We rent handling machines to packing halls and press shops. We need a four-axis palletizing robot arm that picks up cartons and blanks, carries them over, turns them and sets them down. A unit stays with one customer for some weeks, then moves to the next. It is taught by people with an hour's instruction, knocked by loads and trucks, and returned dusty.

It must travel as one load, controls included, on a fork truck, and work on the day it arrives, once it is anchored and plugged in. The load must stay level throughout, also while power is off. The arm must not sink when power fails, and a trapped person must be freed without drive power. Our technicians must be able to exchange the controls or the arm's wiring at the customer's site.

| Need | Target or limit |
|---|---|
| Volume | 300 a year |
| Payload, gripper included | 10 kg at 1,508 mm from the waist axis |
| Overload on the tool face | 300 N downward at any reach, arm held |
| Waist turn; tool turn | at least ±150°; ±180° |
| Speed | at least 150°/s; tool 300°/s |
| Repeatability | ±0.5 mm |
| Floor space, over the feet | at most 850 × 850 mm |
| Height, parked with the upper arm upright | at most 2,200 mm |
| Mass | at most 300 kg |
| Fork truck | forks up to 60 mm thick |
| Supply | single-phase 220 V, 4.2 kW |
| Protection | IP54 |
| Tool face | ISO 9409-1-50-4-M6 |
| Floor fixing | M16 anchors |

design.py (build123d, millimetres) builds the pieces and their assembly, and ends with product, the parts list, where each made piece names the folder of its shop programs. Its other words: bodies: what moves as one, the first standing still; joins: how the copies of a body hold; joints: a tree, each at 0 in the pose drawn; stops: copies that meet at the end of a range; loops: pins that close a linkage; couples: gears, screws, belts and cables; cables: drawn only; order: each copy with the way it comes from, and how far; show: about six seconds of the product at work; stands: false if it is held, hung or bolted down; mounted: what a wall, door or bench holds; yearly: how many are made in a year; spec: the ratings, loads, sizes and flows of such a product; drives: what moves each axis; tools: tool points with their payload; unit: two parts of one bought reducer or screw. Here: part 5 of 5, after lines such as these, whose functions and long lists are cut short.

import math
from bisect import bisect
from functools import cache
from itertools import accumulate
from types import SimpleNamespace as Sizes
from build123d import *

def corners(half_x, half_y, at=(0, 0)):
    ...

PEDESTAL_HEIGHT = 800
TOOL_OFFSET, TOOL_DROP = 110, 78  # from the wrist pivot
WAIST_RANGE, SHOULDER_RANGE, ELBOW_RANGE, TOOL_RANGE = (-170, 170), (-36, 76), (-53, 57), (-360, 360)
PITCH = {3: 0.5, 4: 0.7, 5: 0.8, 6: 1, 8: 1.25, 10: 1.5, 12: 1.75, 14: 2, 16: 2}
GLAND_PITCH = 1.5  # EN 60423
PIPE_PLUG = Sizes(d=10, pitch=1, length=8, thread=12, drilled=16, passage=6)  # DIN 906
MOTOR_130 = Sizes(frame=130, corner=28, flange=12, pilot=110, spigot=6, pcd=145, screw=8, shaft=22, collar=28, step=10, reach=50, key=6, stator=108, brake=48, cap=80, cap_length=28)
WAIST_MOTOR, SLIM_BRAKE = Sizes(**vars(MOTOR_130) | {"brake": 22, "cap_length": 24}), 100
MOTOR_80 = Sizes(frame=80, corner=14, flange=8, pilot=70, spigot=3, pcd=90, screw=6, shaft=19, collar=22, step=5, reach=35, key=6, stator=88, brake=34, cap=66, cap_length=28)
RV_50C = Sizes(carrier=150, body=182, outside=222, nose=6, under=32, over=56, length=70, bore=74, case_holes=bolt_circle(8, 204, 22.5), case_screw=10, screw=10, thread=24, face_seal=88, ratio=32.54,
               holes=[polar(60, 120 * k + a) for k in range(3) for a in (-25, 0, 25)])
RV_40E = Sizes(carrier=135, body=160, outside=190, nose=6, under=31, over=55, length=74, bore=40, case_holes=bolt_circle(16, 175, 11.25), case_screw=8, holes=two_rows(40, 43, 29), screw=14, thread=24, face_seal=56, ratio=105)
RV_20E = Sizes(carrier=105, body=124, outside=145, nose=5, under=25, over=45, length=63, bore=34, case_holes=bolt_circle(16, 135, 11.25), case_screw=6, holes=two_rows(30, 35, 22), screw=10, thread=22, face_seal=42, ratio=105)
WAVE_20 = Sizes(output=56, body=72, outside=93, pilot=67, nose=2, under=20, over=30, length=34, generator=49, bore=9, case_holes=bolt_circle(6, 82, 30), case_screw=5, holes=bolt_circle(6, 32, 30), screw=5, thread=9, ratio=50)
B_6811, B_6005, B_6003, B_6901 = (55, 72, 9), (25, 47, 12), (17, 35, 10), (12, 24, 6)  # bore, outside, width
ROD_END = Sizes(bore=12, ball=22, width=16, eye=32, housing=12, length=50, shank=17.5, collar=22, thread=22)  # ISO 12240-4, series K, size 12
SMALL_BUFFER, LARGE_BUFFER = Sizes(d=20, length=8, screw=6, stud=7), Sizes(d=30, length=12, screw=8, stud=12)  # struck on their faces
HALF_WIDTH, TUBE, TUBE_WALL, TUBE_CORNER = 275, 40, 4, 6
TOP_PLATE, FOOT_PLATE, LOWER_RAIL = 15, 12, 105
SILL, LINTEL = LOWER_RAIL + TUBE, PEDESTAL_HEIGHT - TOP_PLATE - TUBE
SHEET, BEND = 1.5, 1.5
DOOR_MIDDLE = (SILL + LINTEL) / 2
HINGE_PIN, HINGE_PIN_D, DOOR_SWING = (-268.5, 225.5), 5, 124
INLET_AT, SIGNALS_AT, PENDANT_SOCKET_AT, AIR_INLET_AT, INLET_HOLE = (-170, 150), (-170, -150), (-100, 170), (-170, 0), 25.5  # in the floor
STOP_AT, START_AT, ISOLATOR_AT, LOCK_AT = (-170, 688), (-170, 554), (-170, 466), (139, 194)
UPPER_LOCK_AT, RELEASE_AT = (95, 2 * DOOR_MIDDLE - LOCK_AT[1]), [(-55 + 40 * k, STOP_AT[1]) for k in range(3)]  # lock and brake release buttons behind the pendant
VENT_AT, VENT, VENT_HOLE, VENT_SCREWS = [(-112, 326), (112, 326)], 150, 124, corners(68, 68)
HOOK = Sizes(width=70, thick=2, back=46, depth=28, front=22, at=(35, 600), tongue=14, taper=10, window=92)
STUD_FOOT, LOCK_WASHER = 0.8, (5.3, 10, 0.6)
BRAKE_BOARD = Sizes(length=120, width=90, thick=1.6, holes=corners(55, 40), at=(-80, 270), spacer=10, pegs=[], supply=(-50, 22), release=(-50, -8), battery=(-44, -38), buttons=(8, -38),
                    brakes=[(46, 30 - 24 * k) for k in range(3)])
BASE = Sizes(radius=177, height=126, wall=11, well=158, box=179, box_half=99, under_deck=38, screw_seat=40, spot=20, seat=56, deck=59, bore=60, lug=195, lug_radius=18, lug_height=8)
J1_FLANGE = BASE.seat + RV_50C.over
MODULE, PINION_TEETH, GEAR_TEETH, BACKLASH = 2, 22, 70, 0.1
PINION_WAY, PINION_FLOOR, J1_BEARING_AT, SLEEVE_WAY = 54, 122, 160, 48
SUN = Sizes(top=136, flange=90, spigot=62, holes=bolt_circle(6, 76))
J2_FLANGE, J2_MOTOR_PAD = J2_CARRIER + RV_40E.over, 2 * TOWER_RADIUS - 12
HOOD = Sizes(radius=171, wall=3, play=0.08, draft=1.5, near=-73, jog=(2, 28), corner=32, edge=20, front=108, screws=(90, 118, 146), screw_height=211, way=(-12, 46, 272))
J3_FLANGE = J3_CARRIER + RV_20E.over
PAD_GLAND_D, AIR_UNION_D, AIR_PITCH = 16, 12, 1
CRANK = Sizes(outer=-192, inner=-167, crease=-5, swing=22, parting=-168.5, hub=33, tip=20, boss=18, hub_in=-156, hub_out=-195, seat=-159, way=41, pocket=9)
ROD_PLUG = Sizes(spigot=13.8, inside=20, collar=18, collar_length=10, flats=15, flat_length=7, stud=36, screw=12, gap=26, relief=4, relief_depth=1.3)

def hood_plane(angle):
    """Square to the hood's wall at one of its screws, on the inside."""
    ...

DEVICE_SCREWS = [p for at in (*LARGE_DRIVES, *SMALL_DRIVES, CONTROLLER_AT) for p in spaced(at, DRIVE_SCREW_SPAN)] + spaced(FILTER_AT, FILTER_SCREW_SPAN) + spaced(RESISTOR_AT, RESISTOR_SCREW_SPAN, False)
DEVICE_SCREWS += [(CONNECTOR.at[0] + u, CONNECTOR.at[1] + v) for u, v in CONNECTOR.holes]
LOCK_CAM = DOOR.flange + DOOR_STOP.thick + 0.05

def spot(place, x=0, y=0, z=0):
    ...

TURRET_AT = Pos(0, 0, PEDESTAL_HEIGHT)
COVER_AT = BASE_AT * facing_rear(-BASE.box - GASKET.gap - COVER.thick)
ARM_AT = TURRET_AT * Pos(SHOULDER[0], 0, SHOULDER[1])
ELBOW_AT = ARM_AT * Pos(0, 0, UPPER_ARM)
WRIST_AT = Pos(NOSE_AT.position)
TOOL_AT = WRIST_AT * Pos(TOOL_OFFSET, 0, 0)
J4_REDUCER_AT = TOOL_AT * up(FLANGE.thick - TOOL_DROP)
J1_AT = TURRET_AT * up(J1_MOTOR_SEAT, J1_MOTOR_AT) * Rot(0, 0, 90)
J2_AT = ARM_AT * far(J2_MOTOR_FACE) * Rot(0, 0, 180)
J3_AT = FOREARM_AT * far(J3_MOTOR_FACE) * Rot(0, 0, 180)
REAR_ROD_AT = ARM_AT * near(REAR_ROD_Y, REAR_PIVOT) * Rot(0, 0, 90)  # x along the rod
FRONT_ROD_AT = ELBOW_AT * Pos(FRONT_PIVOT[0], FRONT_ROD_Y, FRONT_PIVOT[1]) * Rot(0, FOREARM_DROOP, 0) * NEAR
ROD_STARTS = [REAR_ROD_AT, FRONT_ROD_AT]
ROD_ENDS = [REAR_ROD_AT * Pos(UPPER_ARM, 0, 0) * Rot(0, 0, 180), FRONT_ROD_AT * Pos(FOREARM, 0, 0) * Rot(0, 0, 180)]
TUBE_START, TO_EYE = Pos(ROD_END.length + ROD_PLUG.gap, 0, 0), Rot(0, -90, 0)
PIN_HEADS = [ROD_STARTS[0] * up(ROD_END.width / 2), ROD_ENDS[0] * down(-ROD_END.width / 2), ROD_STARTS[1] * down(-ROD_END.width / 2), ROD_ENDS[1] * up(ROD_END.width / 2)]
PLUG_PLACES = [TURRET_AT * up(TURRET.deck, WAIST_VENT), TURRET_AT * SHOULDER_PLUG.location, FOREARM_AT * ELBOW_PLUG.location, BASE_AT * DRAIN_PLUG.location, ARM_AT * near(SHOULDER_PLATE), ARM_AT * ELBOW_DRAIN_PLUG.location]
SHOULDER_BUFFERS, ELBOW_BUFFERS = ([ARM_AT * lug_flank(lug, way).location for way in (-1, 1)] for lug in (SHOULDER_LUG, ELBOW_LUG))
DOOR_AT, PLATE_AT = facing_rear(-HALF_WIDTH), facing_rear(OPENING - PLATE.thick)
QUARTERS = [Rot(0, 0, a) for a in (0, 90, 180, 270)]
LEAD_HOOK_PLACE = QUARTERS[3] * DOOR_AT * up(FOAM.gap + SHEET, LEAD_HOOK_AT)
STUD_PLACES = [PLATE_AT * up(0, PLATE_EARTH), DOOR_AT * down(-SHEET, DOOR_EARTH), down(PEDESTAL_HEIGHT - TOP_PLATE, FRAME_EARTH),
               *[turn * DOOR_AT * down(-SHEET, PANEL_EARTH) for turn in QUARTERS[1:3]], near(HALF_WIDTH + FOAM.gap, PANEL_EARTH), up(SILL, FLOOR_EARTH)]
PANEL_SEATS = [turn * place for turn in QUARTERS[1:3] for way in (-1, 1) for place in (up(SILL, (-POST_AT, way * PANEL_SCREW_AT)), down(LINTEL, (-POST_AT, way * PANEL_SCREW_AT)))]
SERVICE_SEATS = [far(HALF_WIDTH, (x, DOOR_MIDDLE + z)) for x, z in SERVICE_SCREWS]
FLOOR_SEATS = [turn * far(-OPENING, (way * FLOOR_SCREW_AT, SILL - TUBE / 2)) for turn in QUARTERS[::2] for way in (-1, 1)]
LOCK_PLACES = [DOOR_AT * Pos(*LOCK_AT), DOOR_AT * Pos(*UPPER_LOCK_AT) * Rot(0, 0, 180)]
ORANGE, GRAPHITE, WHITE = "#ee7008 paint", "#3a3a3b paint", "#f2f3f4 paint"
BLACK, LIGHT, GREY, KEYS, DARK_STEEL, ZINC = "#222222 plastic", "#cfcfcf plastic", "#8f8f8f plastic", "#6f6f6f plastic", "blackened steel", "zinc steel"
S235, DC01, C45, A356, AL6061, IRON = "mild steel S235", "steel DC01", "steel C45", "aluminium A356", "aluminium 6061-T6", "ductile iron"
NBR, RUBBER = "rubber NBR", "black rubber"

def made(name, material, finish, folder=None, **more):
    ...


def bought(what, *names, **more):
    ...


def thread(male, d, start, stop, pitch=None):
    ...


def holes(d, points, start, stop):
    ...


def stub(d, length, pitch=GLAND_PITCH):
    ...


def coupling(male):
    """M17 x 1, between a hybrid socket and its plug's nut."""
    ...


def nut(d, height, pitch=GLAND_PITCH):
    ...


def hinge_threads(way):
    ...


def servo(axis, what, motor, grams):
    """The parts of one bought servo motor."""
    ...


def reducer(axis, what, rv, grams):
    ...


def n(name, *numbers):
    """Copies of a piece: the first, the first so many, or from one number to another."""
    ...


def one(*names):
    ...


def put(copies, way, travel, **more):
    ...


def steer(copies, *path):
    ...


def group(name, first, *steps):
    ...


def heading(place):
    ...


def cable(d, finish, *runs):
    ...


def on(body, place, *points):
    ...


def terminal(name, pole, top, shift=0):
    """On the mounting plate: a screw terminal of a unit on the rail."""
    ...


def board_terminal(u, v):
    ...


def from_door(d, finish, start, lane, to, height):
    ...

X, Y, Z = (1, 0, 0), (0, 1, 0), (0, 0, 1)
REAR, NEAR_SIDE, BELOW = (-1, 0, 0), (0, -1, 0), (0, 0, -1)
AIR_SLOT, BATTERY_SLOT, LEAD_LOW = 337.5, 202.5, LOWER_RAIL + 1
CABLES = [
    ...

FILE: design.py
    from_door(4, GREY, (*START_AT, -46), (9, 292), terminal("Safety relay", 2, True), 180),
    from_door(5, GREY, (*RELEASE_AT[0], -46), (8.3, 255), board_terminal(*BRAKE_BOARD.buttons), 150),
    *[cable(3, GREY, on("door", DOOR_AT, *[(x, z + rise, depth) for (x, z), depth in ((a, -46), (a, -62), (b, -62), (b, -46))])) for a, b in zip(RELEASE_AT, RELEASE_AT[1:]) for rise in (-6, 6)],
    *[from_door(2, finish, (VENT_AT[0][0] + shift, VENT_AT[0][1], -43), (10.5, angle), terminal("Terminal block", pole, False), 170) for finish, shift, angle, pole in (("#c0281e plastic", -4, 42, 5), (BLACK, 4, 222, 7))],
    cable(8, BLACK, on("door", DOOR_AT, (-88, 538, 45), (-108, 518, 30), (-222, 518, 12), (-222, 220, 8))
          + on("pedestal", Location(), (-HALF_WIDTH - 10, 222, LEAD_LOW), (-HALF_WIDTH - 10, HALF_WIDTH + 10, LEAD_LOW), (-200, HALF_WIDTH + 10, LEAD_LOW), (-140, HALF_WIDTH + 32, LEAD_LOW))
          + on("pedestal", LEAD_HOOK_PLACE, (110, -220, 20), (65, 6, 14), (-65, 6, 14), (-110, -220, 20))
          + on("pedestal", Location(), (60, HALF_WIDTH + 36, LOWER_RAIL - 9), (*PENDANT_SOCKET_AT, LOWER_RAIL - 9), (*PENDANT_SOCKET_AT, SILL - 22))),
]

SERVO_J1 = "AC servo motor, 130 frame, 220 V 1.5 kW, 3000 rpm rated and 4500 at most, with slim 24 V 8 N m brake and 17-bit absolute encoder"
SERVO_J2 = "AC servo motor, 130 frame, 220 V 1.5 kW 3000 rpm, with 24 V 8 N m brake and 17-bit absolute encoder"
SERVO_J3 = "AC servo motor, 80 frame, 220 V 750 W 3000 rpm, with 24 V 2.4 N m brake and 17-bit absolute encoder"
GEAR_J1, GEAR_J2, GEAR_J3 = "hollow cycloidal reducer RV-50C, 32.54:1", "cycloidal reducer RV-40E, 105:1", "cycloidal reducer RV-20E, 105:1"
GEAR_J4 = "strain wave reducer, size 20, 50:1, with crossed roller bearing"
HARNESS_GLAND = "split cable gland and cord grip for ten cables, with lip seal and screwed foot"
TEACH_PENDANT = "teach pendant 24 V, 8-inch touch screen, with mode key, stop button, three-position enabling switch and 5 m lead with plug"
# One end of each rod is cut left-handed, so that turning the tube sets its length; the threads listed have no hand
EYE_THREAD = [thread(False, 12, (ROD_END.length, 0, 0), (ROD_END.length - ROD_END.thread - 4, 0, 0))]
STUD_THREAD = [thread(True, 12, (0, 0, ROD_PLUG.collar_length + ROD_PLUG.relief), (0, 0, ROD_PLUG.collar_length + ROD_PLUG.stud))]
PENDANT_PARTS = one("Pendant", "Pendant screen", "Menu keys", "Jog keys", "Run keys", "Speed keys", "Function keys", "Pendant stop") + n("Pendant switch", 3)
SILLS, LINTELS, CROSS_MEMBERS = ["Plain rail-1", *n("Rail", 2), "Far rail-1"], ["Plain rail-2", *n("Rail", 3, 4), "Far rail-2"], n("Plain rail", 3, 4)
LOCKS = ("lower lock", "upper lock")
OUTWARD = [heading(turn * DOOR_AT) for turn in QUARTERS]
BOX_WAY = heading(COVER_AT)
BOX_IN = [-v for v in BOX_WAY]


def rod_steps(k, tube):
    """Welds the studs into a tube, and screws on nuts and rod ends."""
    start, stop = heading(ROD_STARTS[k - 1] * TO_EYE), heading(ROD_ENDS[k - 1] * TO_EYE)
    return group(tube.lower(), f"{tube}-1", put(f"Right-hand stud-{k}", start, 30), put(f"Left-hand stud-{k}", stop, 30), put(f"Right-hand jam nut-{k}", start, 35), put(f"Left-hand jam nut-{k}", stop, 35),
                 put([f"Right-hand rod end-{k}", f"Right-hand ball-{k}"], start, 30), put([f"Left-hand rod end-{k}", f"Left-hand ball-{k}"], stop, 30))


def stud_steps(k):
    """Welds an earth stud on, and fits its washer and nut."""
    return [put(f"{part}-{k}", heading(STUD_PLACES[k - 1]), 15) for part in ("Earth stud", "Toothed washer", "Earth nut")]


def spacer_steps(first, seats):
    return [put(f"Panel spacer-{k}", heading(seat), 8) for k, seat in enumerate(seats, first)]


def panel_steps(k):
    """A panel with its spacers, stud and seal; its screws go in while the frame is empty and open on the other side."""
    first, across = 4 * k - 3, [-600 * v for v in OUTWARD[k]]
    return [group(f"panel {k}", f"Panel-{k}", *spacer_steps(first, PANEL_SEATS[first - 1:first + 3]), *stud_steps(k + 3), put(f"Panel seal-{k}", [-v for v in OUTWARD[k]], 40)), put(f"@panel {k}", OUTWARD[k], 40),
            *[steer([f"Panel screw-{j}", f"Panel screw-{j + 2}"], [0, 0, lift], across) for j, lift in ((first, 40), (first + 1, -40))]]


def plug_steps(*numbers):
    return [put(f"Pipe plug-{k}", heading(PLUG_PLACES[k - 1]), 15) for k in numbers]


def reducer_parts(axis):
    return one(f"{axis} reducer case", f"{axis} carrier", f"{axis} output seal") + n(f"{axis} main bearing", 2)


def bearing(name, k=1):
    return [f"{name} bearing inner-{k}", f"{name} bearing outer-{k}"]


def hinge(name, base, moves, at, axis, **more):
    return {"name": name, "type": "hinge", "on": base, "moves": moves, "at": at, "axis": list(axis), **more}


product = {
    "name": "Four-axis palletizing robot, 10 kg, 1508 mm, on its control pedestal",
    "yearly": 300,
    "pieces": {
        # Made
        **made("Foot", S235, GRAPHITE), **made("Gusset", S235, GRAPHITE), **made("Fork pocket", S235, GRAPHITE), **made("Front post", S235, GRAPHITE), **made("Rear post", S235, GRAPHITE),
        **made("Rail", S235, GRAPHITE), **made("Far rail", S235, GRAPHITE), **made("Plain rail", S235, GRAPHITE), **made("Top plate", S235, GRAPHITE), **made("Door stop", S235, GRAPHITE), **made("Door seat", S235, GRAPHITE),
        **made("Door", DC01, GRAPHITE), **made("Panel", DC01, WHITE), **made("Service panel", DC01, WHITE), **made("Pendant hook", DC01, GRAPHITE), **made("Lead hook", DC01, WHITE, "pendant_hook"),
        **made("Floor", "galvanised steel DX51D", ZINC), **made("Mounting plate", "galvanised steel DX51D", ZINC),
        **made("Brake board", "FR4", "green plastic"), **made("Battery board", "FR4", "green plastic"),
        **made("Base", IRON, ORANGE), **made("Turret", IRON, ORANGE), **made("Connector cover", DC01, ORANGE),
        **made("Cover gasket", NBR, RUBBER), **made("Forearm gasket", NBR, RUBBER), **made("Lid gasket", NBR, RUBBER),
        **made("Cable sleeve", C45, DARK_STEEL), **made("Centre gear", "case-hardening steel 16MnCr5", "steel"), **made("Waist pinion", "case-hardening steel 16MnCr5", "steel"),
        **made("Hood", "ABS", "#2e2d2b plastic"), **made("Rod bracket", S235, ORANGE), **made("Bracket spacer", C45, ORANGE),
        **made("Upper arm", A356, ORANGE), **made("Forearm", A356, ORANGE), **made("Bell crank", A356, ORANGE), **made("Wrist housing", A356, ORANGE),
        **made("Forearm cover", DC01, ORANGE), **made("Conduit bracket", DC01, "#262626 paint"), **made("Conduit saddle", S235, DARK_STEEL),
        **made("Crank stub", C45, ORANGE), **made("End washer", C45, ORANGE), **made("Rod pin", C45, ORANGE),
        **made("Rear rod", S235, ORANGE), **made("Front rod", S235, ORANGE),
        **made("Right-hand stud", S235, ORANGE, threads=STUD_THREAD), **made("Left-hand stud", S235, ORANGE, threads=STUD_THREAD),
        **made("Wrist shaft", "alloy steel 42CrMo4", DARK_STEEL), **made("Inner spacer", C45, "steel"), **made("Outer spacer", C45, "steel"), **made("Ear spacer", C45, "steel"),
        **made("J4 shaft", "alloy steel 42CrMo4", "steel"), **made("J4 end shield", AL6061, "aluminium"), **made("J4 lid", AL6061, ORANGE), **made("Tool flange", C45, DARK_STEEL),
        # Drives
        **servo("J1", SERVO_J1, WAIST_MOTOR, (4700, 1950, 250, 900)), **servo("J2", SERVO_J2, MOTOR_130, (4700, 2000, 250, 1700)), **servo("J3", SERVO_J3, MOTOR_80, (1550, 650, 150, 650)),
        **reducer("J1", GEAR_J1, RV_50C, (6400, 6500, 300)), **reducer("J2", GEAR_J2, RV_40E, (3700, 4700, 300)), **reducer("J3", GEAR_J3, RV_20E, (1800, 2400, 190)),
        **bought(GEAR_J1, "J1 sun gear", finish="steel", material="steel", grams=950, threads=holes(5, SUN.holes, SUN.top - BASE.seat, SUN.top - BASE.seat - 9.5)),
        **bought(GEAR_J2, "J2 input gear", finish="steel", material="steel", grams=450), **bought(GEAR_J3, "J3 input gear", finish="steel", material="steel", grams=400),
        **bought(GEAR_J4, "J4 reducer case", finish=ORANGE, material="steel", grams=580), **bought(GEAR_J4, "J4 wave generator", finish="steel", material="steel", grams=130),
        **bought(GEAR_J4, "J4 flexspline", finish="steel", material="steel", grams=270, threads=holes(WAVE_20.screw, WAVE_20.holes, 0, WAVE_20.thread + 1)),
        **bought("frameless servo motor 60 x 22, 220 V 200 W 3000 rpm", "J4 stator", finish="copper", material="steel", grams=260),
        **bought("frameless servo motor 60 x 22, 220 V 200 W 3000 rpm", "J4 rotor", finish="steel", material="steel", grams=65),
        **bought("kit encoder 35 mm, 5 V, 17-bit multi-turn absolute", "J4 encoder", finish=BLACK, material="plastic", grams=12),
        **bought("kit encoder 35 mm, 5 V, 17-bit multi-turn absolute", "J4 encoder disc", finish="aluminium", material="aluminium", grams=2.5),
        # Bearings and seals
        **bought("ball bearing 6811, 55 x 72 x 9", "Centre bearing inner", "Centre bearing outer", finish="chrome", material="steel", grams=42),
        **bought("BEARING 6005", "Crank bearing inner", "Crank bearing outer"), **bought("BEARING 6003", "Wrist bearing inner", "Wrist bearing outer"), **bought("BEARING 6901", "J4 bearing inner", "J4 bearing outer"),
        **bought("rod end ISO 12240-4 series K, PHS 12, M12 right-hand", "Right-hand rod end", finish=ORANGE, material="steel", grams=85, threads=EYE_THREAD),
        **bought("rod end ISO 12240-4 series K, PHS 12 L, M12 left-hand", "Left-hand rod end", finish=ORANGE, material="steel", grams=85, threads=EYE_THREAD),
        **bought("rod end ISO 12240-4 series K, PHS 12, M12 right-hand", "Right-hand ball", finish="chrome", material="steel", grams=25),
        **bought("rod end ISO 12240-4 series K, PHS 12 L, M12 left-hand", "Left-hand ball", finish="chrome", material="steel", grams=25),
        **bought("rotary shaft seal 45 x 58 x 7 NBR", "Sleeve seal", finish=RUBBER, material=NBR, grams=14),
        **bought("rotary shaft seal 22 x 35 x 5 NBR", "Wrist seal", finish=RUBBER, material=NBR, grams=6),
        **bought("rotary shaft seal 12 x 20 x 4 NBR", "J4 shaft seal", finish=RUBBER, material=NBR, grams=2),
        **bought("ORING 179x2", "J1 case O-ring"), **bought("ORING 157x2", "J2 case O-ring"), **bought("ORING 121x2", "J3 case O-ring"), **bought("ORING 64x2", "J4 case O-ring"),
        **bought("ORING 88x2", "J1 carrier O-ring"), **bought("ORING 56x2", "J2 carrier O-ring"), **bought("ORING 42x2", "J3 carrier O-ring"),
        **bought("ORING 110x2", "Motor O-ring"), **bought("ORING 74x2", "J3 motor O-ring"), **bought("ORING 78x2", "Sleeve O-ring"), **bought("ORING 9x2", "Drain O-ring"),
        **bought("V-ring seal V-325 L, NBR", "Waist seal", finish=RUBBER, material=NBR, grams=30), **bought("end cap seal 47 x 7 NBR", "Crank cap", finish=ORANGE, material=NBR, grams=12),
        **bought("blanking plug 6.6 x 9 NBR", "Blanking plug", finish=ORANGE, material=NBR, grams=0.6),
        **bought("circlip DIN 472 47 x 1.75", "Crank circlip", finish=DARK_STEEL, material="spring steel", grams=6, flexible=True),
        **bought("circlip DIN 472 35 x 1.5", "Wrist circlip", finish=DARK_STEEL, material="spring steel", grams=3, flexible=True),
        **bought("self-adhesive EPDM foam seal 8 x 3, with corner blocks", "Panel seal", "Floor seal", finish=RUBBER, material="foam", grams=9),
        **bought("self-adhesive EPDM foam seal 8 x 3", "Service seal", finish=RUBBER, material="foam", grams=8),
        **bought("self-adhesive foam seal 15 x 7, soft, 30 N a metre", "Door seal", finish=RUBBER, material="foam", grams=25),
        **bought("silicone grommet for a 5 mm lead in an 8 mm hole", "Lead bush", finish=RUBBER, material="silicone", grams=0.4),
        **bought("wave washer 19.5 x 23.6 x 0.25, for a 24 mm bearing", "Wave washer", finish=DARK_STEEL, material="spring steel", grams=0.3, flexible=True),
        **bought("polyurethane buffer 20 x 8 on a steel plate, M6", "Buffer", finish=BLACK, material="steel", grams=8, threads=stub(SMALL_BUFFER.screw, SMALL_BUFFER.stud, PITCH[SMALL_BUFFER.screw])),
        **bought("polyurethane buffer 30 x 12 on a steel plate, M8", "Shoulder buffer", finish=BLACK, material="steel", grams=24, threads=stub(LARGE_BUFFER.screw, LARGE_BUFFER.stud, PITCH[LARGE_BUFFER.screw])),
        **bought("grease plug M10 with sealing ring", "Waist grease plug", finish=DARK_STEEL, material="steel", grams=15, threads=stub(10, 10, PITCH[10])),
        **bought("pipe plug DIN 906 M10 x 1", "Pipe plug", finish=ORANGE, material="steel", grams=4, threads=stub(PIPE_PLUG.d, PIPE_PLUG.length, PIPE_PLUG.pitch)),
        # Fasteners; those of the reducers are class 12.9, and all in the arm are set with threadlocker
        **bought("ISO4762 M16x40", "Base bolt", finish=DARK_STEEL), **bought("ISO4762 M14x45", "Shoulder screw", finish=ORANGE, inside=DARK_STEEL), **bought("ISO4762 M12x35", "Bracket screw", finish=DARK_STEEL),
        **bought("ISO4762 M10x35", "J1 carrier screw", finish=DARK_STEEL), **bought("ISO4762 M10x45", "J1 case screw", finish=DARK_STEEL), **bought("ISO4762 M10x40", "Elbow screw", finish=DARK_STEEL),
        **bought("ISO4762 M8x40", "J2 case screw", finish=DARK_STEEL), **bought("ISO4762 M8x25", "Motor screw", finish=DARK_STEEL), **bought("ISO10642 M8x20", "End screw", finish=ORANGE),
        **bought("ISO4762 M6x35", "J3 case screw", finish=DARK_STEEL), **bought("ISO4762 M6x30", "Input gear screw", finish=DARK_STEEL), **bought("ISO4762 M6x45", "Rod pin screw", finish=DARK_STEEL),
        **bought("ISO4762 M6x20", "J3 motor screw", "Stub screw", finish=DARK_STEEL), **bought("ISO7380 M6x20", "Pinion screw", finish=DARK_STEEL), **bought("ISO4762 M6x30", "Saddle screw", finish=ORANGE),
        **bought("ISO4762 M5x20", "Centre gear screw", finish=DARK_STEEL), **bought("ISO4762 M5x20", "J4 case screw", finish=ORANGE), **bought("ISO4762 M5x12", "Flange screw", finish=DARK_STEEL),
        **bought("ISO4762 M3x8", "Shield screw", "Encoder screw", "Lid screw", "Generator screw", finish=DARK_STEEL),
        **bought("ISO7380 M5x8", "Cam screw", "Earth screw"), **bought("ISO7380 M5x10", "Conduit bracket screw", "Harness clamp screw", finish=DARK_STEEL),
        **bought("ISO7380 M5x12", "Cover screw", "Hood screw", "Forearm cover screw", finish=DARK_STEEL), **bought("ISO7380 M4x6", "Rail screw"),
        **bought("ISO7380 M4x8", "Vent screw", "Device screw", "Panel screw", "Floor screw", "Plate screw", "Hinge screw"),
        **bought("ISO7089 M14", "Shoulder washer", finish=ORANGE), **bought("self-clinching spacer 4.3 x 3.5, for a 7.2 hole", "Panel spacer", finish=ZINC, material="steel", grams=0.7),
        **bought("ISO7380 M4x30", "Fan screw"), **bought("ISO7380 M3x6", "Board screw", "Battery screw"),
        **bought("ISO2338 10x20", "Base dowel"), **bought("ISO2338 8x32", "Bracket dowel", finish=ORANGE),  # m6 in holes reamed to H7
        **bought("diamond locating pin DIN 6321 C, head 10 g6, shank 6 n6", "Diamond pin", finish=DARK_STEEL, material="steel", grams=6),
        **bought("ISO4035 M12", "Right-hand jam nut", finish=ORANGE), **bought("thin nut M12 left-hand", "Left-hand jam nut", finish=ORANGE, material="steel", grams=8, threads=nut(12, 6, PITCH[12])),
        **bought("shaft end washer 6.4 x 30 x 4", "Pinion washer", finish=ZINC, material="steel", grams=21), **bought("wide washer 3.2 x 12 x 1", "Generator washer", finish=ZINC, material="steel", grams=1),
        **bought("eye bolt DIN 580 M10", "Eye bolt", finish=ZINC, material="steel", grams=110, threads=stub(10, 17, PITCH[10])),
        **bought("hexagon spacer M3 x 10, male and female", "Board spacer", finish="brass", material="brass", grams=2, threads=stub(3, 5, PITCH[3]) + holes(3, [(0, 0)], 10, 3)),

        **bought("blind self-clinching standoff M3 x 10", "Battery standoff", finish=ORANGE, material="steel", grams=1.5, threads=holes(3, [(0, 0)], 10, 4)),
        # Cable fittings
        **bought("conduit fitting M25 for 22 mm conduit", "Turret fitting", finish=BLACK, material="PA6", grams=30, threads=stub(25, 10)),
        **bought("conduit fitting M20 for 21 mm conduit, long", "Conduit fitting", finish=BLACK, material="PA6", grams=16, threads=stub(20, 9)),
        **bought("conduit fitting M20 for 21 mm conduit", "Elbow fitting", finish=BLACK, material="PA6", grams=10, threads=stub(20, 7)),
        **bought("hybrid socket M17 for motor and encoder, 250 V 5 A, keyed, with M16 thread", "Hybrid socket", finish="nickel", material="zinc", grams=18, threads=stub(PAD_GLAND_D, 7) + coupling(True)),
        **bought("angled hybrid plug M17 for motor and encoder, 250 V 5 A, keyed, with coupling nut and cord grip", "Hybrid plug", finish=BLACK, material="zinc", grams=45, threads=coupling(False)),
        **bought("push-in bulkhead union M12 for 4 mm air tube", "Air union", finish="nickel", material="brass", grams=14, threads=stub(12, 9, AIR_PITCH)),
        **bought("lock nut M25 x 1.5", "Inlet nut", finish=BLACK, material="PA6", grams=3, threads=nut(25, 5)), **bought("lock nut M22 x 1.5", "Panel nut", finish=ZINC, material="steel", grams=10, threads=nut(22, 5)),
        **bought("lock nut M20 x 1.5", "Fitting nut", finish=BLACK, material="PA6", grams=2, threads=nut(20, 4)), **bought("lock nut M16 x 1.5", "Gland nut", finish=BLACK, material="PA6", grams=1, threads=nut(16, 4)),
        **bought("lock nut M12 x 1", "Union nut", finish="nickel", material="brass", grams=2, threads=nut(12, 4, AIR_PITCH)),
        **bought("cable clamp for a 24 mm bundle, with bonded foot", "Cable clamp", finish=LIGHT, material="PA6", grams=5), **bought("ISO4032 M5", "Earth nut"),
        **bought("weld stud M5 x 12 with 13 mm flange, for the earth wire", "Earth stud", finish="copper", material="steel", grams=2.5, threads=[thread(True, 5, (0, 0, STUD_FOOT), (0, 0, 12))]),
        **bought("toothed lock washer DIN 6798 A 5.3", "Toothed washer", finish=ZINC, material="steel", grams=0.3),
        **bought(HARNESS_GLAND, "Harness clamp", finish=BLACK, material="PA6", grams=20), **bought(HARNESS_GLAND, "Harness insert", finish=RUBBER, material="rubber NBR", grams=22),
        **bought("mains inlet 250 V 25 A, two poles and earth, M25", "Mains inlet", finish=BLACK, material="PA6", grams=45, threads=stub(25, 22)),
        **bought("signal socket 24 V, 19 poles, M25", "Signal socket", finish=BLACK, material="PA6", grams=45, threads=stub(25, 22)),
        **bought("pendant socket 24 V, 17 poles, M25", "Pendant socket", finish=BLACK, material="PA6", grams=45, threads=stub(25, 22)),
        **bought("heavy-duty connector size 24, 250 V 25 A, 46 poles", "Arm socket", "Arm plug", finish="#9a9da0 paint", material="aluminium", grams=330),
        # Door fittings
        **bought("concealed pin hinge, lower", "Lower hinge pin", finish=GRAPHITE, material="steel", grams=20, threads=hinge_threads(1)), **bought("concealed pin hinge, lower", "Lower hinge leaf", finish=GRAPHITE, material="steel", grams=34),
        **bought("concealed pin hinge, upper", "Upper hinge pin", finish=GRAPHITE, material="steel", grams=20, threads=hinge_threads(-1)), **bought("concealed pin hinge, upper", "Upper hinge leaf", finish=GRAPHITE, material="steel", grams=34),
        **bought("quarter-turn cam lock with key-locking wing knob and detent", "Lock housing", finish="#111111 plastic", material="zinc", grams=35, threads=stub(22, 16)),
        **bought("quarter-turn cam lock with key-locking wing knob and detent", "Lock plug", finish="chrome", material="zinc", grams=25, threads=holes(5, [(0, 0)], -LOCK_CAM - 2.9, -LOCK_CAM + 7.1)),
        **bought("cam 36 mm with 3 mm lead-in ramps and 8 mm square", "Lock cam", finish=ZINC, material="steel", grams=42),
        **bought("emergency stop button 22 mm, two break contacts, 24 V", "Stop button", finish="#d8c422 plastic", material="PA6", grams=45, threads=stub(22, 16)),
        **bought("emergency stop button 22 mm, two break contacts, 24 V", "Stop mushroom", finish="#d3201c plastic", material="PA6", grams=15),
        **bought("lit push button 22 mm, 24 V", "Start button", finish=GREY, material="PA6", grams=35, threads=stub(22, 16)), **bought("lit push button 22 mm, 24 V", "Start lens", finish="#17a83a plastic", material="PC", grams=4),
        **bought("flush push button 22 mm, 24 V 3 A", "Release button", finish=BLACK, material="PA6", grams=30, threads=stub(22, 16)), **bought("flush push button 22 mm, 24 V 3 A", "Release cap", finish=BLACK, material="PA6", grams=1),
        **bought("rotary handle for a door isolator", "Isolator plate", finish=GREY, material="PA6", grams=50, threads=stub(22, 16)), **bought("rotary handle for a door isolator", "Isolator handle", finish="#9c9c9c plastic", material="PA6", grams=18),
        **bought("isolator switch 250 V 32 A, two poles", "Isolator", finish=GREY, material="PA6", grams=160, threads=[thread(False, 22, (0, 0, -SHEET), (0, 0, -SHEET - 15), GLAND_PITCH)]),
        **bought("louvred vent 150 x 150, IP54, with filter mat, gasket and brass inserts", "Vent", finish="#a5a5a3 plastic", material="ABS", grams=190, threads=holes(4, VENT_SCREWS, 0, 7) + holes(4, corners(52.5, 52.5), -18, -11)),
        **bought("fan 120 x 25, 24 V 4 W", "Fan", finish=BLACK, material="PBT", grams=170),
        **bought(TEACH_PENDANT, "Pendant", finish=LIGHT, material="ABS", grams=1150), **bought(TEACH_PENDANT, "Pendant screen", finish="#a9a9a9 plastic", material="glass", grams=90),
        **bought(TEACH_PENDANT, "Menu keys", "Jog keys", "Pendant switch", finish=KEYS, material="ABS", grams=1.5), **bought(TEACH_PENDANT, "Run keys", "Speed keys", finish=KEYS, material="ABS", grams=0.6),
        **bought(TEACH_PENDANT, "Function keys", "Pendant stop", finish=KEYS, material="ABS", grams=4),
        # Controls
        **bought("servo drive 220 V 1.5 kW, 9 A rated and 27 A peak, EtherCAT, with STO and quick-stop inputs", "Large servo drive", finish="#30343a plastic", material="PC", grams=1800),
        **bought("servo drive 220 V 750 W, 5.5 A rated and 16 A peak, EtherCAT, with STO and quick-stop inputs", "Small servo drive", finish="#30343a plastic", material="PC", grams=1100),
        **bought("robot controller 24 V 25 W, four axes, EtherCAT", "Controller", finish="#b9bcc0 paint", material="steel", grams=1200),
        **bought("mains filter 250 V 20 A", "Mains filter", finish="nickel", material="steel", grams=450), **bought("braking resistor 40 ohm 200 W with 150 C thermal switch", "Braking resistor", finish="aluminium", material="aluminium", grams=300),
        **bought("DIN rail 35 x 7.5", "DIN rail", finish=ZINC, material="steel", grams=150),
        **bought("circuit breaker 250 V 20 A, two poles", "Breaker", finish=LIGHT, material="PA6", grams=230), **bought("contactor 25 A, coil 24 V", "Contactor", finish=GREY, material="PA6", grams=380),
        **bought("circuit breaker 250 V 4 A, one pole and neutral", "Branch breaker", finish=LIGHT, material="PA6", grams=120),
        **bought("configurable safety relay 24 V, six two-channel inputs, instant and delayed outputs", "Safety relay", finish="#e3c51c plastic", material="PA6", grams=300),
        **bought("power supply 220 V to 24 V 10 A", "Power supply", finish="aluminium", material="aluminium", grams=1000),
        **bought("IO module 24 V, 16 inputs and 16 outputs", "IO module", finish=LIGHT, material="PA6", grams=220), **bought("terminal block, eight ways, 24 V, each with a 4 A fuse", "Terminal block", finish=GREY, material="PA6", grams=90),
    },
    "bodies": {
        "pedestal": one("Top plate", "Base"),
        "door": one("Door", "Lower hinge leaf", "Upper hinge leaf", "Stop button", "Stop mushroom", "Start button", "Start lens", "Isolator plate", "Isolator handle", "Isolator", "Fan", "Pendant hook",
                    "Door seal", "Cable clamp") + ["Earth stud-2", "Earth nut-2", "Toothed washer-2"]
        + n("Lock housing", 2) + n("Panel nut", 7) + n("Release button", 3) + n("Release cap", 3) + n("Vent", 2) + n("Vent screw", 8) + n("Fan screw", 4) + PENDANT_PARTS,
        **{lock: [f"Lock plug-{k}", f"Lock cam-{k}", f"Cam screw-{k}"] for k, lock in enumerate(LOCKS, 1)},
        "turret": one("Turret", "J1 reducer case", "J1 output seal", "J1 case O-ring", "Centre bearing outer", "Sleeve seal", "Waist grease plug", "J1 stator", "J1 brake", "J1 encoder", "Hood", "Rod bracket", "Bracket dowel", "Bracket spacer", "Turret fitting",
                      "J2 reducer case", "J2 output seal", "J2 case O-ring", "J2 stator", "J2 brake", "J2 encoder", "Right-hand ball", "Rod pin", "Rod pin screw")
        + n("J1 main bearing", 2) + n("J1 case screw", 8) + n("Motor O-ring", 2) + n("Motor screw", 8) + n("Hood screw", 3) + n("Bracket screw", 2) + n("J2 main bearing", 2) + n("J2 case screw", 16)
        + ["Harness clamp-1", "Harness insert-1", "Earth screw-1", "Toothed washer-8"] + n("Harness clamp screw", 2) + n("Pipe plug", 2) + n("Buffer", 2) + n("Blanking plug", 5),
        "centre gear": one("J1 sun gear", "Centre gear", "Centre bearing inner") + n("Centre gear screw", 6),
        "J1 rotor": one("J1 rotor", "Waist pinion", "Pinion washer", "Pinion screw"),
        "J2 rotor": one("J2 rotor", "J2 input gear", "Input gear screw"),
        "upper arm": one("Upper arm", "J2 carrier", "J2 carrier O-ring", "Conduit fitting", "J3 carrier", "J3 carrier O-ring", "Crank stub", "End washer", "End screw")
        + n("Shoulder screw", 6) + n("Shoulder washer", 6) + n("Shoulder buffer", 2) + n("Buffer", 3, 4) + n("Elbow screw", 6) + n("Stub screw", 2) + n("Crank bearing inner", 2)
        + n("Conduit saddle", 2) + n("Saddle screw", 4) + n("Pipe plug", 5, 6) + ["Earth screw-4", "Toothed washer-11"],
        "J3 rotor": one("J3 rotor", "J3 input gear") + ["Input gear screw-2"],
        "forearm": one("Forearm", "J3 reducer case", "J3 output seal", "J3 case O-ring", "J3 stator", "J3 brake", "J3 encoder", "J3 motor O-ring", "Conduit bracket", "Elbow fitting", "Fitting nut", "Outer spacer", "Wrist circlip", "Wrist seal")
        + n("J3 main bearing", 2) + n("J3 case screw", 16) + n("J3 motor screw", 4) + n("Conduit bracket screw", 2) + n("Forearm cover", 2) + n("Forearm cover screw", 4) + n("Hybrid socket", 2) + n("Hybrid plug", 2) + n("Gland nut", 2)
        + n("Air union", 2) + n("Union nut", 2) + n("Wrist bearing outer", 2) + n("Forearm gasket", 2) + ["Pipe plug-3", "Earth screw-2", "Toothed washer-9"],
        "crank": one("Bell crank", "Crank circlip", "Crank cap", "Left-hand ball") + ["Right-hand ball-2"] + n("Crank bearing outer", 2) + n("Rod pin", 2, 3) + n("Rod pin screw", 2, 3),
        "rear rod": one("Rear rod", "Right-hand stud", "Left-hand stud", "Right-hand jam nut", "Left-hand jam nut", "Right-hand rod end", "Left-hand rod end"),
        "front rod": ["Front rod-1", *[f"{hand}-hand {part}-2" for hand in ("Right", "Left") for part in ("stud", "jam nut", "rod end")]],
        "wrist": one("Wrist housing", "Wrist shaft", "Inner spacer", "Ear spacer", "J4 shaft seal", "J4 stator", "J4 end shield", "Wave washer", "Lead bush", "J4 encoder", "J4 lid", "Lid gasket", "J4 reducer case", "J4 case O-ring")
        + ["End washer-2", "End screw-2", "Left-hand ball-2", "Rod pin-4", "Rod pin screw-4", "Hybrid socket-3", "Hybrid plug-3", "Earth screw-3", "Toothed washer-10"] + n("Wrist bearing inner", 2) + n("J4 bearing outer", 2) + n("Shield screw", 3) + n("Encoder screw", 2) + n("Lid screw", 4) + n("J4 case screw", 6),
        "J4 rotor": one("J4 shaft", "J4 rotor", "J4 encoder disc", "J4 wave generator", "Generator washer", "Generator screw") + n("J4 bearing inner", 2),
        "flange": one("Tool flange", "J4 flexspline") + n("Flange screw", 6),
    },
    "joins": [
        # The frame is MIG-welded in a jig; the posts run Rear 2, Front 2, Front 1, Rear 1 over feet 1 to 4
        *[[post, f"Foot-{k}", "weld"] for k, post in enumerate(("Rear post-2", "Front post-2", "Front post-1", "Rear post-1"), 1)],
        *[[rail, post, "weld"] for row in (SILLS, LINTELS) for rail, pair in zip(row, (("Front post-1", "Front post-2"), ("Front post-1", "Rear post-1"), ("Rear post-1", "Rear post-2"), ("Front post-2", "Rear post-2"))) for post in pair],
        *[[member, rail, "weld"] for member in CROSS_MEMBERS for rail in LINTELS[1::2]],
        *[[rail, "Top plate-1", "weld"] for rail in LINTELS + CROSS_MEMBERS],
        *[[f"Fork pocket-{k}", rail, "weld"] for k, rail in enumerate((SILLS[0], SILLS[2], SILLS[2], SILLS[0]), 1)],
        *[[f"Gusset-{k}", other, "weld"] for k, j in enumerate((4, 1, 1, 2, 2, 3, 3, 4), 1) for other in (f"Foot-{j}", ("Rear post-2", "Front post-2", "Front post-1", "Rear post-1")[j - 1])],
        *[["Door stop-1", other, "weld"] for other in (SILLS[0], LINTELS[0], *n("Front post", 2))], ["Door seat-1", "Door stop-1", "weld"],
        *[[fitting, "Door-1", "weld"] for fitting in one("Lower hinge leaf", "Upper hinge leaf", "Pendant hook")], ["Lead hook-1", "Service panel-1", "weld"],
        *[[stud, sheet, "weld"] for stud, sheet in zip(n("Earth stud", 7), one("Mounting plate", "Door", "Top plate") + n("Panel", 2) + one("Service panel", "Floor"))],
        *[[f"Panel spacer-{4 * k + j}", sheet, "press"] for k, sheet in enumerate(n("Panel", 2) + one("Service panel", "Floor")) for j in range(1, 5)],
        ["Cable clamp-1", "Door-1", "glue"], ["Cable clamp-2", "Far rail-2", "glue"], ["Door seal-1", "Door-1", "glue"], ["Floor seal-1", "Floor-1", "glue"], *[[f"Panel seal-{k}", f"Panel-{k}", "glue"] for k in (1, 2)],
        ["Service seal-1", "Service panel-1", "glue"],
        *[[standoff, "Connector cover-1", "press"] for standoff in n("Battery standoff", 2)], *[[plug, "Turret-1", "press"] for plug in n("Blanking plug", 5)], ["Waist seal-1", "Base-1", "press"],
        ["Crank circlip-1", "Bell crank-1", "snap"], ["Wrist circlip-1", "Forearm-1", "snap"],
        *[[f"{hand}-hand stud-{k}", f"{tube} rod-1", "weld"] for k, tube in ((1, "Rear"), (2, "Front")) for hand in ("Right", "Left")],
        *[[dowel, "Top plate-1", "press"] for dowel in one("Base dowel", "Diamond pin")], ["Bracket dowel-1", "Turret-1", "press"],
        ["Centre bearing inner-1", "Centre gear-1", "press"], ["Sleeve seal-1", "Turret-1", "press"],
        *[[ring, "Bell crank-1", "press"] for ring in n("Crank bearing outer", 2)], ["Crank cap-1", "Bell crank-1", "press"],
        *[[ring, "Forearm-1", "press"] for ring in n("Wrist bearing outer", 2)], ["Wrist seal-1", "Forearm-1", "press"],
        ["J4 shaft seal-1", "Wrist housing-1", "press"], ["Lead bush-1", "J4 end shield-1", "press"],
        *[[ring, "J4 shaft-1", "press"] for ring in n("J4 bearing inner", 2)],
        ["J4 stator-1", "Wrist housing-1", "glue"], ["J4 rotor-1", "J4 shaft-1", "glue"], ["J4 encoder disc-1", "J4 shaft-1", "glue"],
        *[[device, "DIN rail-1", "snap"] for device in one("Breaker", "Branch breaker", "Safety relay", "Power supply", "IO module", "Terminal block") + n("Contactor", 2)],
        ["Pendant-1", "Pendant hook-1", "rests"],
    ],
    "joints": [
        hinge("waist", "pedestal", "turret", spot(TURRET_AT, z=J1_FLANGE), Z, range=list(WAIST_RANGE)),
        # Each main axis has a buffer just past either end of its range. The controller also keeps the forearm between 20 degrees above level and plumb, and the lugs on its nose
        # meet the wrist's tongue just beyond; shoulder and elbow have ranges of their own here
        hinge("shoulder", "turret", "upper arm", spot(ARM_AT, y=J2_FLANGE), Y, range=list(SHOULDER_RANGE), after={"elbow": 14}),
        hinge("elbow", "upper arm", "forearm", spot(ELBOW_AT, y=J3_FLANGE), Y, range=list(ELBOW_RANGE), after={"shoulder": 32}),
        hinge("wrist pivot", "forearm", "wrist", spot(WRIST_AT), Y),
        hinge("tool", "wrist", "flange", spot(J4_REDUCER_AT), Z, range=list(TOOL_RANGE)),
        hinge("crank pivot", "upper arm", "crank", spot(ELBOW_AT, y=CRANK.seat - B_6005[2]), Y),
        hinge("rear rod pivot", "turret", "rear rod", spot(REAR_ROD_AT), Y),
        hinge("front rod pivot", "crank", "front rod", spot(FRONT_ROD_AT), Y),
        hinge("centre gear", "turret", "centre gear", spot(TURRET_AT, z=J1_BEARING_AT), Z),
        hinge("J1 rotor", "turret", "J1 rotor", spot(J1_AT), Z),
        hinge("J2 rotor", "turret", "J2 rotor", spot(J2_AT), Y),
        hinge("J3 rotor", "forearm", "J3 rotor", spot(J3_AT), Y),
        hinge("J4 rotor", "wrist", "J4 rotor", spot(TOOL_AT), Z),
        hinge("door", "pedestal", "door", [*HINGE_PIN, DOOR_MIDDLE], BELOW, range=[0, DOOR_SWING], after=dict.fromkeys(LOCKS, 90), holds_by="hand"),
        *[hinge(lock, "door", lock, spot(place), X, range=[0, 90], holds_by=[f"Lock plug-{k}", f"Lock housing-{k}"]) for k, (lock, place) in enumerate(zip(LOCKS, LOCK_PLACES), 1)],
    ],
    "stops": [{"joint": "door", "at": 0, "between": ["Door-1", "Door stop-1"]}, {"joint": "door", "at": DOOR_SWING, "between": ["Door-1", "Front post-2"]}],
    "loops": [{"between": ["rear rod", "crank"], "at": spot(ROD_ENDS[0]), "axis": list(Y)}, {"between": ["front rod", "wrist"], "at": spot(ROD_ENDS[1]), "axis": list(Y)}],
    "couples": [
        {"follows": "centre gear", "drive": "waist", "ratio": -RV_50C.ratio, "between": ["J1 sun gear-1", "J1 carrier-1"], "unit": True},
        {"follows": "J1 rotor", "drive": "centre gear", "ratio": -GEAR_TEETH / PINION_TEETH, "between": ["Waist pinion-1", "Centre gear-1"]},
        {"follows": "J2 rotor", "drive": "shoulder", "ratio": RV_40E.ratio, "between": ["J2 input gear-1", "J2 carrier-1"], "unit": True},
        {"follows": "J3 rotor", "drive": "elbow", "ratio": -RV_20E.ratio, "between": ["J3 input gear-1", "J3 carrier-1"], "unit": True},
        {"follows": "J4 rotor", "drive": "tool", "ratio": -WAVE_20.ratio, "between": ["J4 wave generator-1", "J4 flexspline-1"], "unit": True},
    ],
    "drives": [
        {"joint": "waist", "by": ["J1 stator-1", "J1 rotor-1"], "rated": 420, "peak": 1225, "speed": 175, "brake": True},
        {"joint": "shoulder", "by": ["J2 stator-1", "J2 rotor-1"], "rated": 412, "peak": 1029, "speed": 170, "brake": True},
        {"joint": "elbow", "by": ["J3 stator-1", "J3 rotor-1"], "rated": 167, "peak": 412, "speed": 170, "brake": True},
        {"joint": "tool", "by": ["J4 stator-1", "J4 rotor-1"], "rated": 24, "peak": 56, "speed": 360, "brake": False},
    ],
    "tools": [{"on": "Tool flange-1", "at": spot(TOOL_AT, z=-TOOL_DROP), "payload_kg": 10}],
    "cables": CABLES,
    "order": [
        # Frame
        {"put": n("Foot", 4)}, put(n("Front post", 2) + n("Rear post", 2), Z, 30),
        *[put(f"Gusset-{2 * k + j}", [-v for v in OUTWARD[k]], 30) for k in range(4) for j in (1, 2)],
        *[put(rail, OUTWARD[k % 4], 50) for k, rail in enumerate(SILLS + LINTELS)], put(n("Fork pocket", 4), BELOW, 20), put("Door stop-1", REAR, 40), put("Door seat-1", REAR, 40), put(CROSS_MEMBERS, Z, 50), put("Top plate-1", Z, 30),
        *stud_steps(3), put(n("Eye bolt", 4), Z, 25), put(one("Base dowel", "Diamond pin"), Z, 25),
        *panel_steps(1), *panel_steps(2), steer("Cable clamp-2", [0, 0, -10], [0, 60, 0]),
        group("floor", "Floor-1", *spacer_steps(13, FLOOR_SEATS), *stud_steps(7), put(one("Mains inlet", "Signal socket", "Pendant socket"), Z, 30), put(n("Inlet nut", 3) + ["Air union-3", "Floor seal-1"], BELOW, 35), put("Union nut-3", Z, 12)),
        steer("@floor", [0, 0, -72], [0, -650, 0]), steer(n("Floor screw", 2), [0, 14, 0], [0, 0, -60], [0, -100, 0]), steer(n("Floor screw", 3, 4), [0, -14, 0], [0, 0, -60], [0, 100, 0]),
        # Waist
        group("centre gear", "J1 sun gear-1", put("Centre gear-1", Z, 20), put(n("Centre gear screw", 6), Z, 25), put(bearing("Centre"), Z, 20)),  # on the press, with the sun gear's end on the anvil
        group("J1 reducer", reducer_parts("J1"), put("@centre gear", Z, 50), put("J1 case O-ring-1", Z, 70)),
        group("connector cover", "Connector cover-1", put(n("Battery standoff", 2), BOX_WAY, 15), put("Battery board-1", BOX_IN, 40), put(n("Battery screw", 2), BOX_IN, 10), put("Cover gasket-1", BOX_IN, 40)),
        group("waist", "Turret-1", put("Bracket dowel-1", NEAR_SIDE, 30), *[steer(f"Buffer-{k}", [0, 12 * way, 0], [0, 0, -40]) for k, way in ((1, -1), (2, 1))],
              put("Sleeve seal-1", BELOW, 80), put("@J1 reducer", BELOW, 70), put(n("J1 case screw", 8), BELOW, 50),
              put("Cable sleeve-1", BELOW, 150), put(one("J1 carrier O-ring", "Sleeve O-ring"), BELOW, 10), put("Waist grease plug-1", NEAR_SIDE, 15), put(n("Blanking plug", 5), Z, 15),
              *plug_steps(1, 2), group("base", "Base-1", put("Waist seal-1", Z, 50), put("Drain O-ring-1", Z, 90), *plug_steps(4)), put("@base", BELOW, 100), put(n("J1 carrier screw", len(RV_50C.holes)), BELOW, 80)),
        put("@waist", Z, 30), steer(n("Base bolt", 4), [0, 0, -90], [0, 600, 0]), put("@connector cover", BOX_WAY, 50), put(n("Cover screw", 4), BOX_WAY, 15),
        group("J1 motor", one("J1 stator", "J1 rotor", "J1 brake", "J1 encoder"), put("Waist pinion-1", BELOW, 50), put("Pinion washer-1", BELOW, 10), put("Pinion screw-1", BELOW, 25)),
        put(["Harness clamp-1", "Harness insert-1", "Toothed washer-8"], Z, 30), put(n("Harness clamp screw", 2) + ["Earth screw-1"], Z, 40),
        put("Motor O-ring-1", Z, 20), put("@J1 motor", Z, 180), put(n("Motor screw", 4), Z, 130),
        # Shoulder
        group("J2 reducer", reducer_parts("J2"), put("J2 case O-ring-1", Y, 25)), put("@J2 reducer", NEAR_SIDE, 60), put(n("J2 case screw", 16), NEAR_SIDE, 45),
        group("J2 motor", one("J2 stator", "J2 rotor", "J2 brake", "J2 encoder"), put("J2 input gear-1", NEAR_SIDE, 50), put("Input gear screw-1", NEAR_SIDE, 60)),
        put("Motor O-ring-2", Y, 10), put("@J2 motor", Y, 120), put(n("Motor screw", 5, 8), Y, 180),
        put("Rod bracket-1", NEAR_SIDE, 30), put(n("Bracket screw", 2), NEAR_SIDE, 40), put("Turret fitting-1", NEAR_SIDE, 20), put("J2 carrier O-ring-1", NEAR_SIDE, 10),
        group("upper arm", "Upper arm-1", *[put(copy, heading(place), 15) for copy, place in zip(n("Shoulder buffer", 2) + n("Buffer", 3, 4), SHOULDER_BUFFERS + ELBOW_BUFFERS)], *plug_steps(5, 6),
              steer("Conduit saddle-1", [0, 0, -52], [0, -60, 0]), steer("Conduit saddle-2", [0, 0, 82], [0, -60, 0]), put(n("Saddle screw", 4), NEAR_SIDE, 35), put("Toothed washer-11", NEAR_SIDE, 55), put("Earth screw-4", NEAR_SIDE, 60),
              put("Conduit fitting-1", Y, 15), put("Crank stub-1", NEAR_SIDE, 40), put(n("Stub screw", 2), NEAR_SIDE, 30)),
        put("@upper arm", NEAR_SIDE, 70), put(n("Shoulder washer", 6), NEAR_SIDE, 20), put(n("Shoulder screw", 6), NEAR_SIDE, 45),
        # Elbow
        group("J3 reducer", reducer_parts("J3"), put("J3 case O-ring-1", Y, 25)),
        group("J3 motor", one("J3 stator", "J3 rotor", "J3 brake", "J3 encoder"), put("J3 input gear-1", NEAR_SIDE, 40), put("Input gear screw-2", NEAR_SIDE, 85)),
        group("conduit bracket", "Conduit bracket-1", put("Elbow fitting-1", Y, 15), put("Fitting nut-1", NEAR_SIDE, 10)),
        *[group(f"forearm cover {k}", f"Forearm cover-{k}", put([f"Hybrid socket-{k}", f"Air union-{k}"], Y, 15), put([f"Gland nut-{k}", f"Union nut-{k}", f"Forearm gasket-{k}"], NEAR_SIDE, 12)) for k in (1, 2)],
        group("forearm", "Forearm-1", put("@J3 reducer", NEAR_SIDE, 50), put(n("J3 case screw", 16), NEAR_SIDE, 40), put("J3 carrier O-ring-1", NEAR_SIDE, 10), *plug_steps(3),
              put("Toothed washer-9", Y, 10), put("Earth screw-2", Y, 15),
              put("J3 motor O-ring-1", Y, 10), put("@J3 motor", Y, 110), put(n("J3 motor screw", 4), Y, 150), put("@conduit bracket", Y, 20), put(n("Conduit bracket screw", 2), Y, 15),
              put("Ear spacer-1", Y, 65), put(bearing("Wrist", 1), Y, 60), put("Outer spacer-1", Y, 50), put("Inner spacer-1", Y, 50), put(bearing("Wrist", 2), Y, 25), put("Wrist circlip-1", Y, 12), put("Wrist seal-1", Y, 10),
              put("@forearm cover 1", Y, 20), put("@forearm cover 2", Y, 20), put(n("Forearm cover screw", 4), Y, 15)),
        put("@forearm", Y, 80), put(n("Elbow screw", 6), NEAR_SIDE, 45),
        group("crank", "Bell crank-1", put(bearing("Crank", 1), NEAR_SIDE, 45), put(bearing("Crank", 2), NEAR_SIDE, 30), put("Crank circlip-1", NEAR_SIDE, 15)),
        put("@crank", NEAR_SIDE, 60), put("End washer-1", NEAR_SIDE, 20), put("End screw-1", NEAR_SIDE, 35), put("Crank cap-1", NEAR_SIDE, 20),
        # Wrist
        group("J4 rotor", "J4 shaft-1", put("J4 rotor-1", Z, 45), put(bearing("J4", 1), BELOW, 40), put(bearing("J4", 2), Z, 25)),
        group("J4 shield", "J4 end shield-1", put("Wave washer-1", BELOW, 12), put("Lead bush-1", Z, 12)),
        group("wrist", "Wrist housing-1", put("J4 shaft seal-1", BELOW, 20), put("J4 stator-1", Z, 55), put("@J4 rotor", Z, 90), put("@J4 shield", Z, 30), put(n("Shield screw", 3), Z, 35),
              put(one("J4 encoder", "J4 encoder disc"), Z, 20), put(n("Encoder screw", 2), Z, 25), put("Lid gasket-1", Z, 10), put("J4 lid-1", Z, 10), put(n("Lid screw", 4), Z, 12), put("Hybrid socket-3", Y, 12),
              put("Toothed washer-10", Z, 10), put("Earth screw-3", Z, 15),
              put("J4 wave generator-1", BELOW, 25), put("Generator washer-1", BELOW, 10), put("Generator screw-1", BELOW, 12),
              group("J4 reducer", one("J4 reducer case", "J4 flexspline"), put("J4 case O-ring-1", Z, 10)), put("@J4 reducer", BELOW, 30), put(n("J4 case screw", 6), BELOW, 25),
              put("Tool flange-1", BELOW, 10), put(n("Flange screw", 6), BELOW, 30)),
        steer("@wrist", [0, -1, 0], [90, 0, 0]), put("Wrist shaft-1", Y, 130), put("End washer-2", NEAR_SIDE, 12), put("End screw-2", NEAR_SIDE, 25), put(n("Hybrid plug", 3), Y, 15),
        # Rods
        rod_steps(1, "Rear rod"), rod_steps(2, "Front rod"),
        put("@rear rod", REAR, 60), put("Bracket spacer-1", REAR, 40), put("@front rod", Z, 60),
        *[put(f"{part}-{k}", heading(head), travel) for k, head in enumerate(PIN_HEADS, 1) for part, travel in (("Rod pin", 35), ("Rod pin screw", 50))],
        put("Hood-1", Z, 190), *[put(f"Hood screw-{k}", hood_plane(a).z_dir, 15) for k, a in enumerate(HOOD.screws, 1)],
        # Cabinet
        group("controls", "Mounting plate-1", put(n("Large servo drive", 2) + n("Small servo drive", 2) + one("Controller", "Mains filter", "Braking resistor", "Arm socket", "DIN rail", "Earth stud") + n("Board spacer", 4), REAR, 20),
              put(n("Device screw", len(DEVICE_SCREWS)) + one("Toothed washer") + n("Rail screw", 2), REAR, 15), put("Earth nut-1", REAR, 15), put("Brake board-1", REAR, 20), put(n("Board screw", 4), REAR, 10)),
        steer("@controls", [-10, 0, 0], [0, 560, 0]), steer(n("Plate screw", 4), [-250, 0, 0], [0, 600, 0]), steer("Arm plug-1", [-20, 0, 0], [0, 400, 0]),
        steer(one("Breaker", "Branch breaker", "Safety relay", "Power supply", "IO module", "Terminal block") + n("Contactor", 2), [-60, 0, 0], [0, 520, 0]),
        group("door", "Door-1", put("Earth stud-2", X, 20), put("Pendant hook-1", REAR, 20), put(one("Lower hinge leaf", "Lower hinge pin"), X, 30), put(one("Upper hinge leaf", "Upper hinge pin"), X, 30),
              put(one("Door seal", "Cable clamp") + ["Toothed washer-2"], X, 30), put("Earth nut-2", X, 15),
              *[put([f"Lock housing-{k}", f"Lock plug-{k}"], REAR, 30) for k in (1, 2)], put(one("Stop button", "Stop mushroom"), REAR, 50), put(one("Start button", "Start lens"), REAR, 50), put(one("Isolator plate", "Isolator handle"), REAR, 20),
              *[put([f"Release button-{k}", f"Release cap-{k}"], REAR, 50) for k in (1, 2, 3)], put(n("Panel nut", 7) + one("Isolator"), X, 55), put(n("Vent", 2), REAR, 25), put(n("Vent screw", 8), X, 12), put("Fan-1", X, 20), put(n("Fan screw", 4), X, 35)),
        put("@door", REAR, 110), *[steer(n(part, count), [45, 0, 0], [0, 600, 0]) for part, count in (("Hinge screw", 4), ("Lock cam", 2), ("Cam screw", 2))],
        group("service panel", "Service panel-1", *spacer_steps(9, SERVICE_SEATS), *stud_steps(6), put("Lead hook-1", Y, 30), put("Service seal-1", NEAR_SIDE, 20)), put("@service panel", Y, 40), put(n("Panel screw", 9, 12), Y, 30),
        steer(PENDANT_PARTS, [0, 0, HOOK.tongue], [-40, 0, 0]),
    ],
    "show": [
        {"move": {"waist": -55, "shoulder": 30, "elbow": -5}, "seconds": 1},
        {"move": {"shoulder": 58, "elbow": 8}, "seconds": 0.8},
        {"move": {"shoulder": 10, "elbow": -15}, "seconds": 0.9},
        {"move": {"waist": 120, "tool": 180}, "seconds": 1.4},
        {"move": {"shoulder": 68, "elbow": -28}, "seconds": 0.9},
        {"move": {"waist": 0, "shoulder": 0, "elbow": 0, "tool": 0}, "seconds": 1.4},
    ],
    "stands": False,
    "mounted": n("Foot", 4),
    "spec": {"grams": 268000, "volts": 220, "watts": 4200, "ip": 54, "size": [None, 750, 1182 + PEDESTAL_HEIGHT],
             "loads": [{"on": "Tool flange-1", "newtons": 300, "way": [0, 0, -1], "at": spot(TOOL_AT, z=-TOOL_DROP)}]},
}
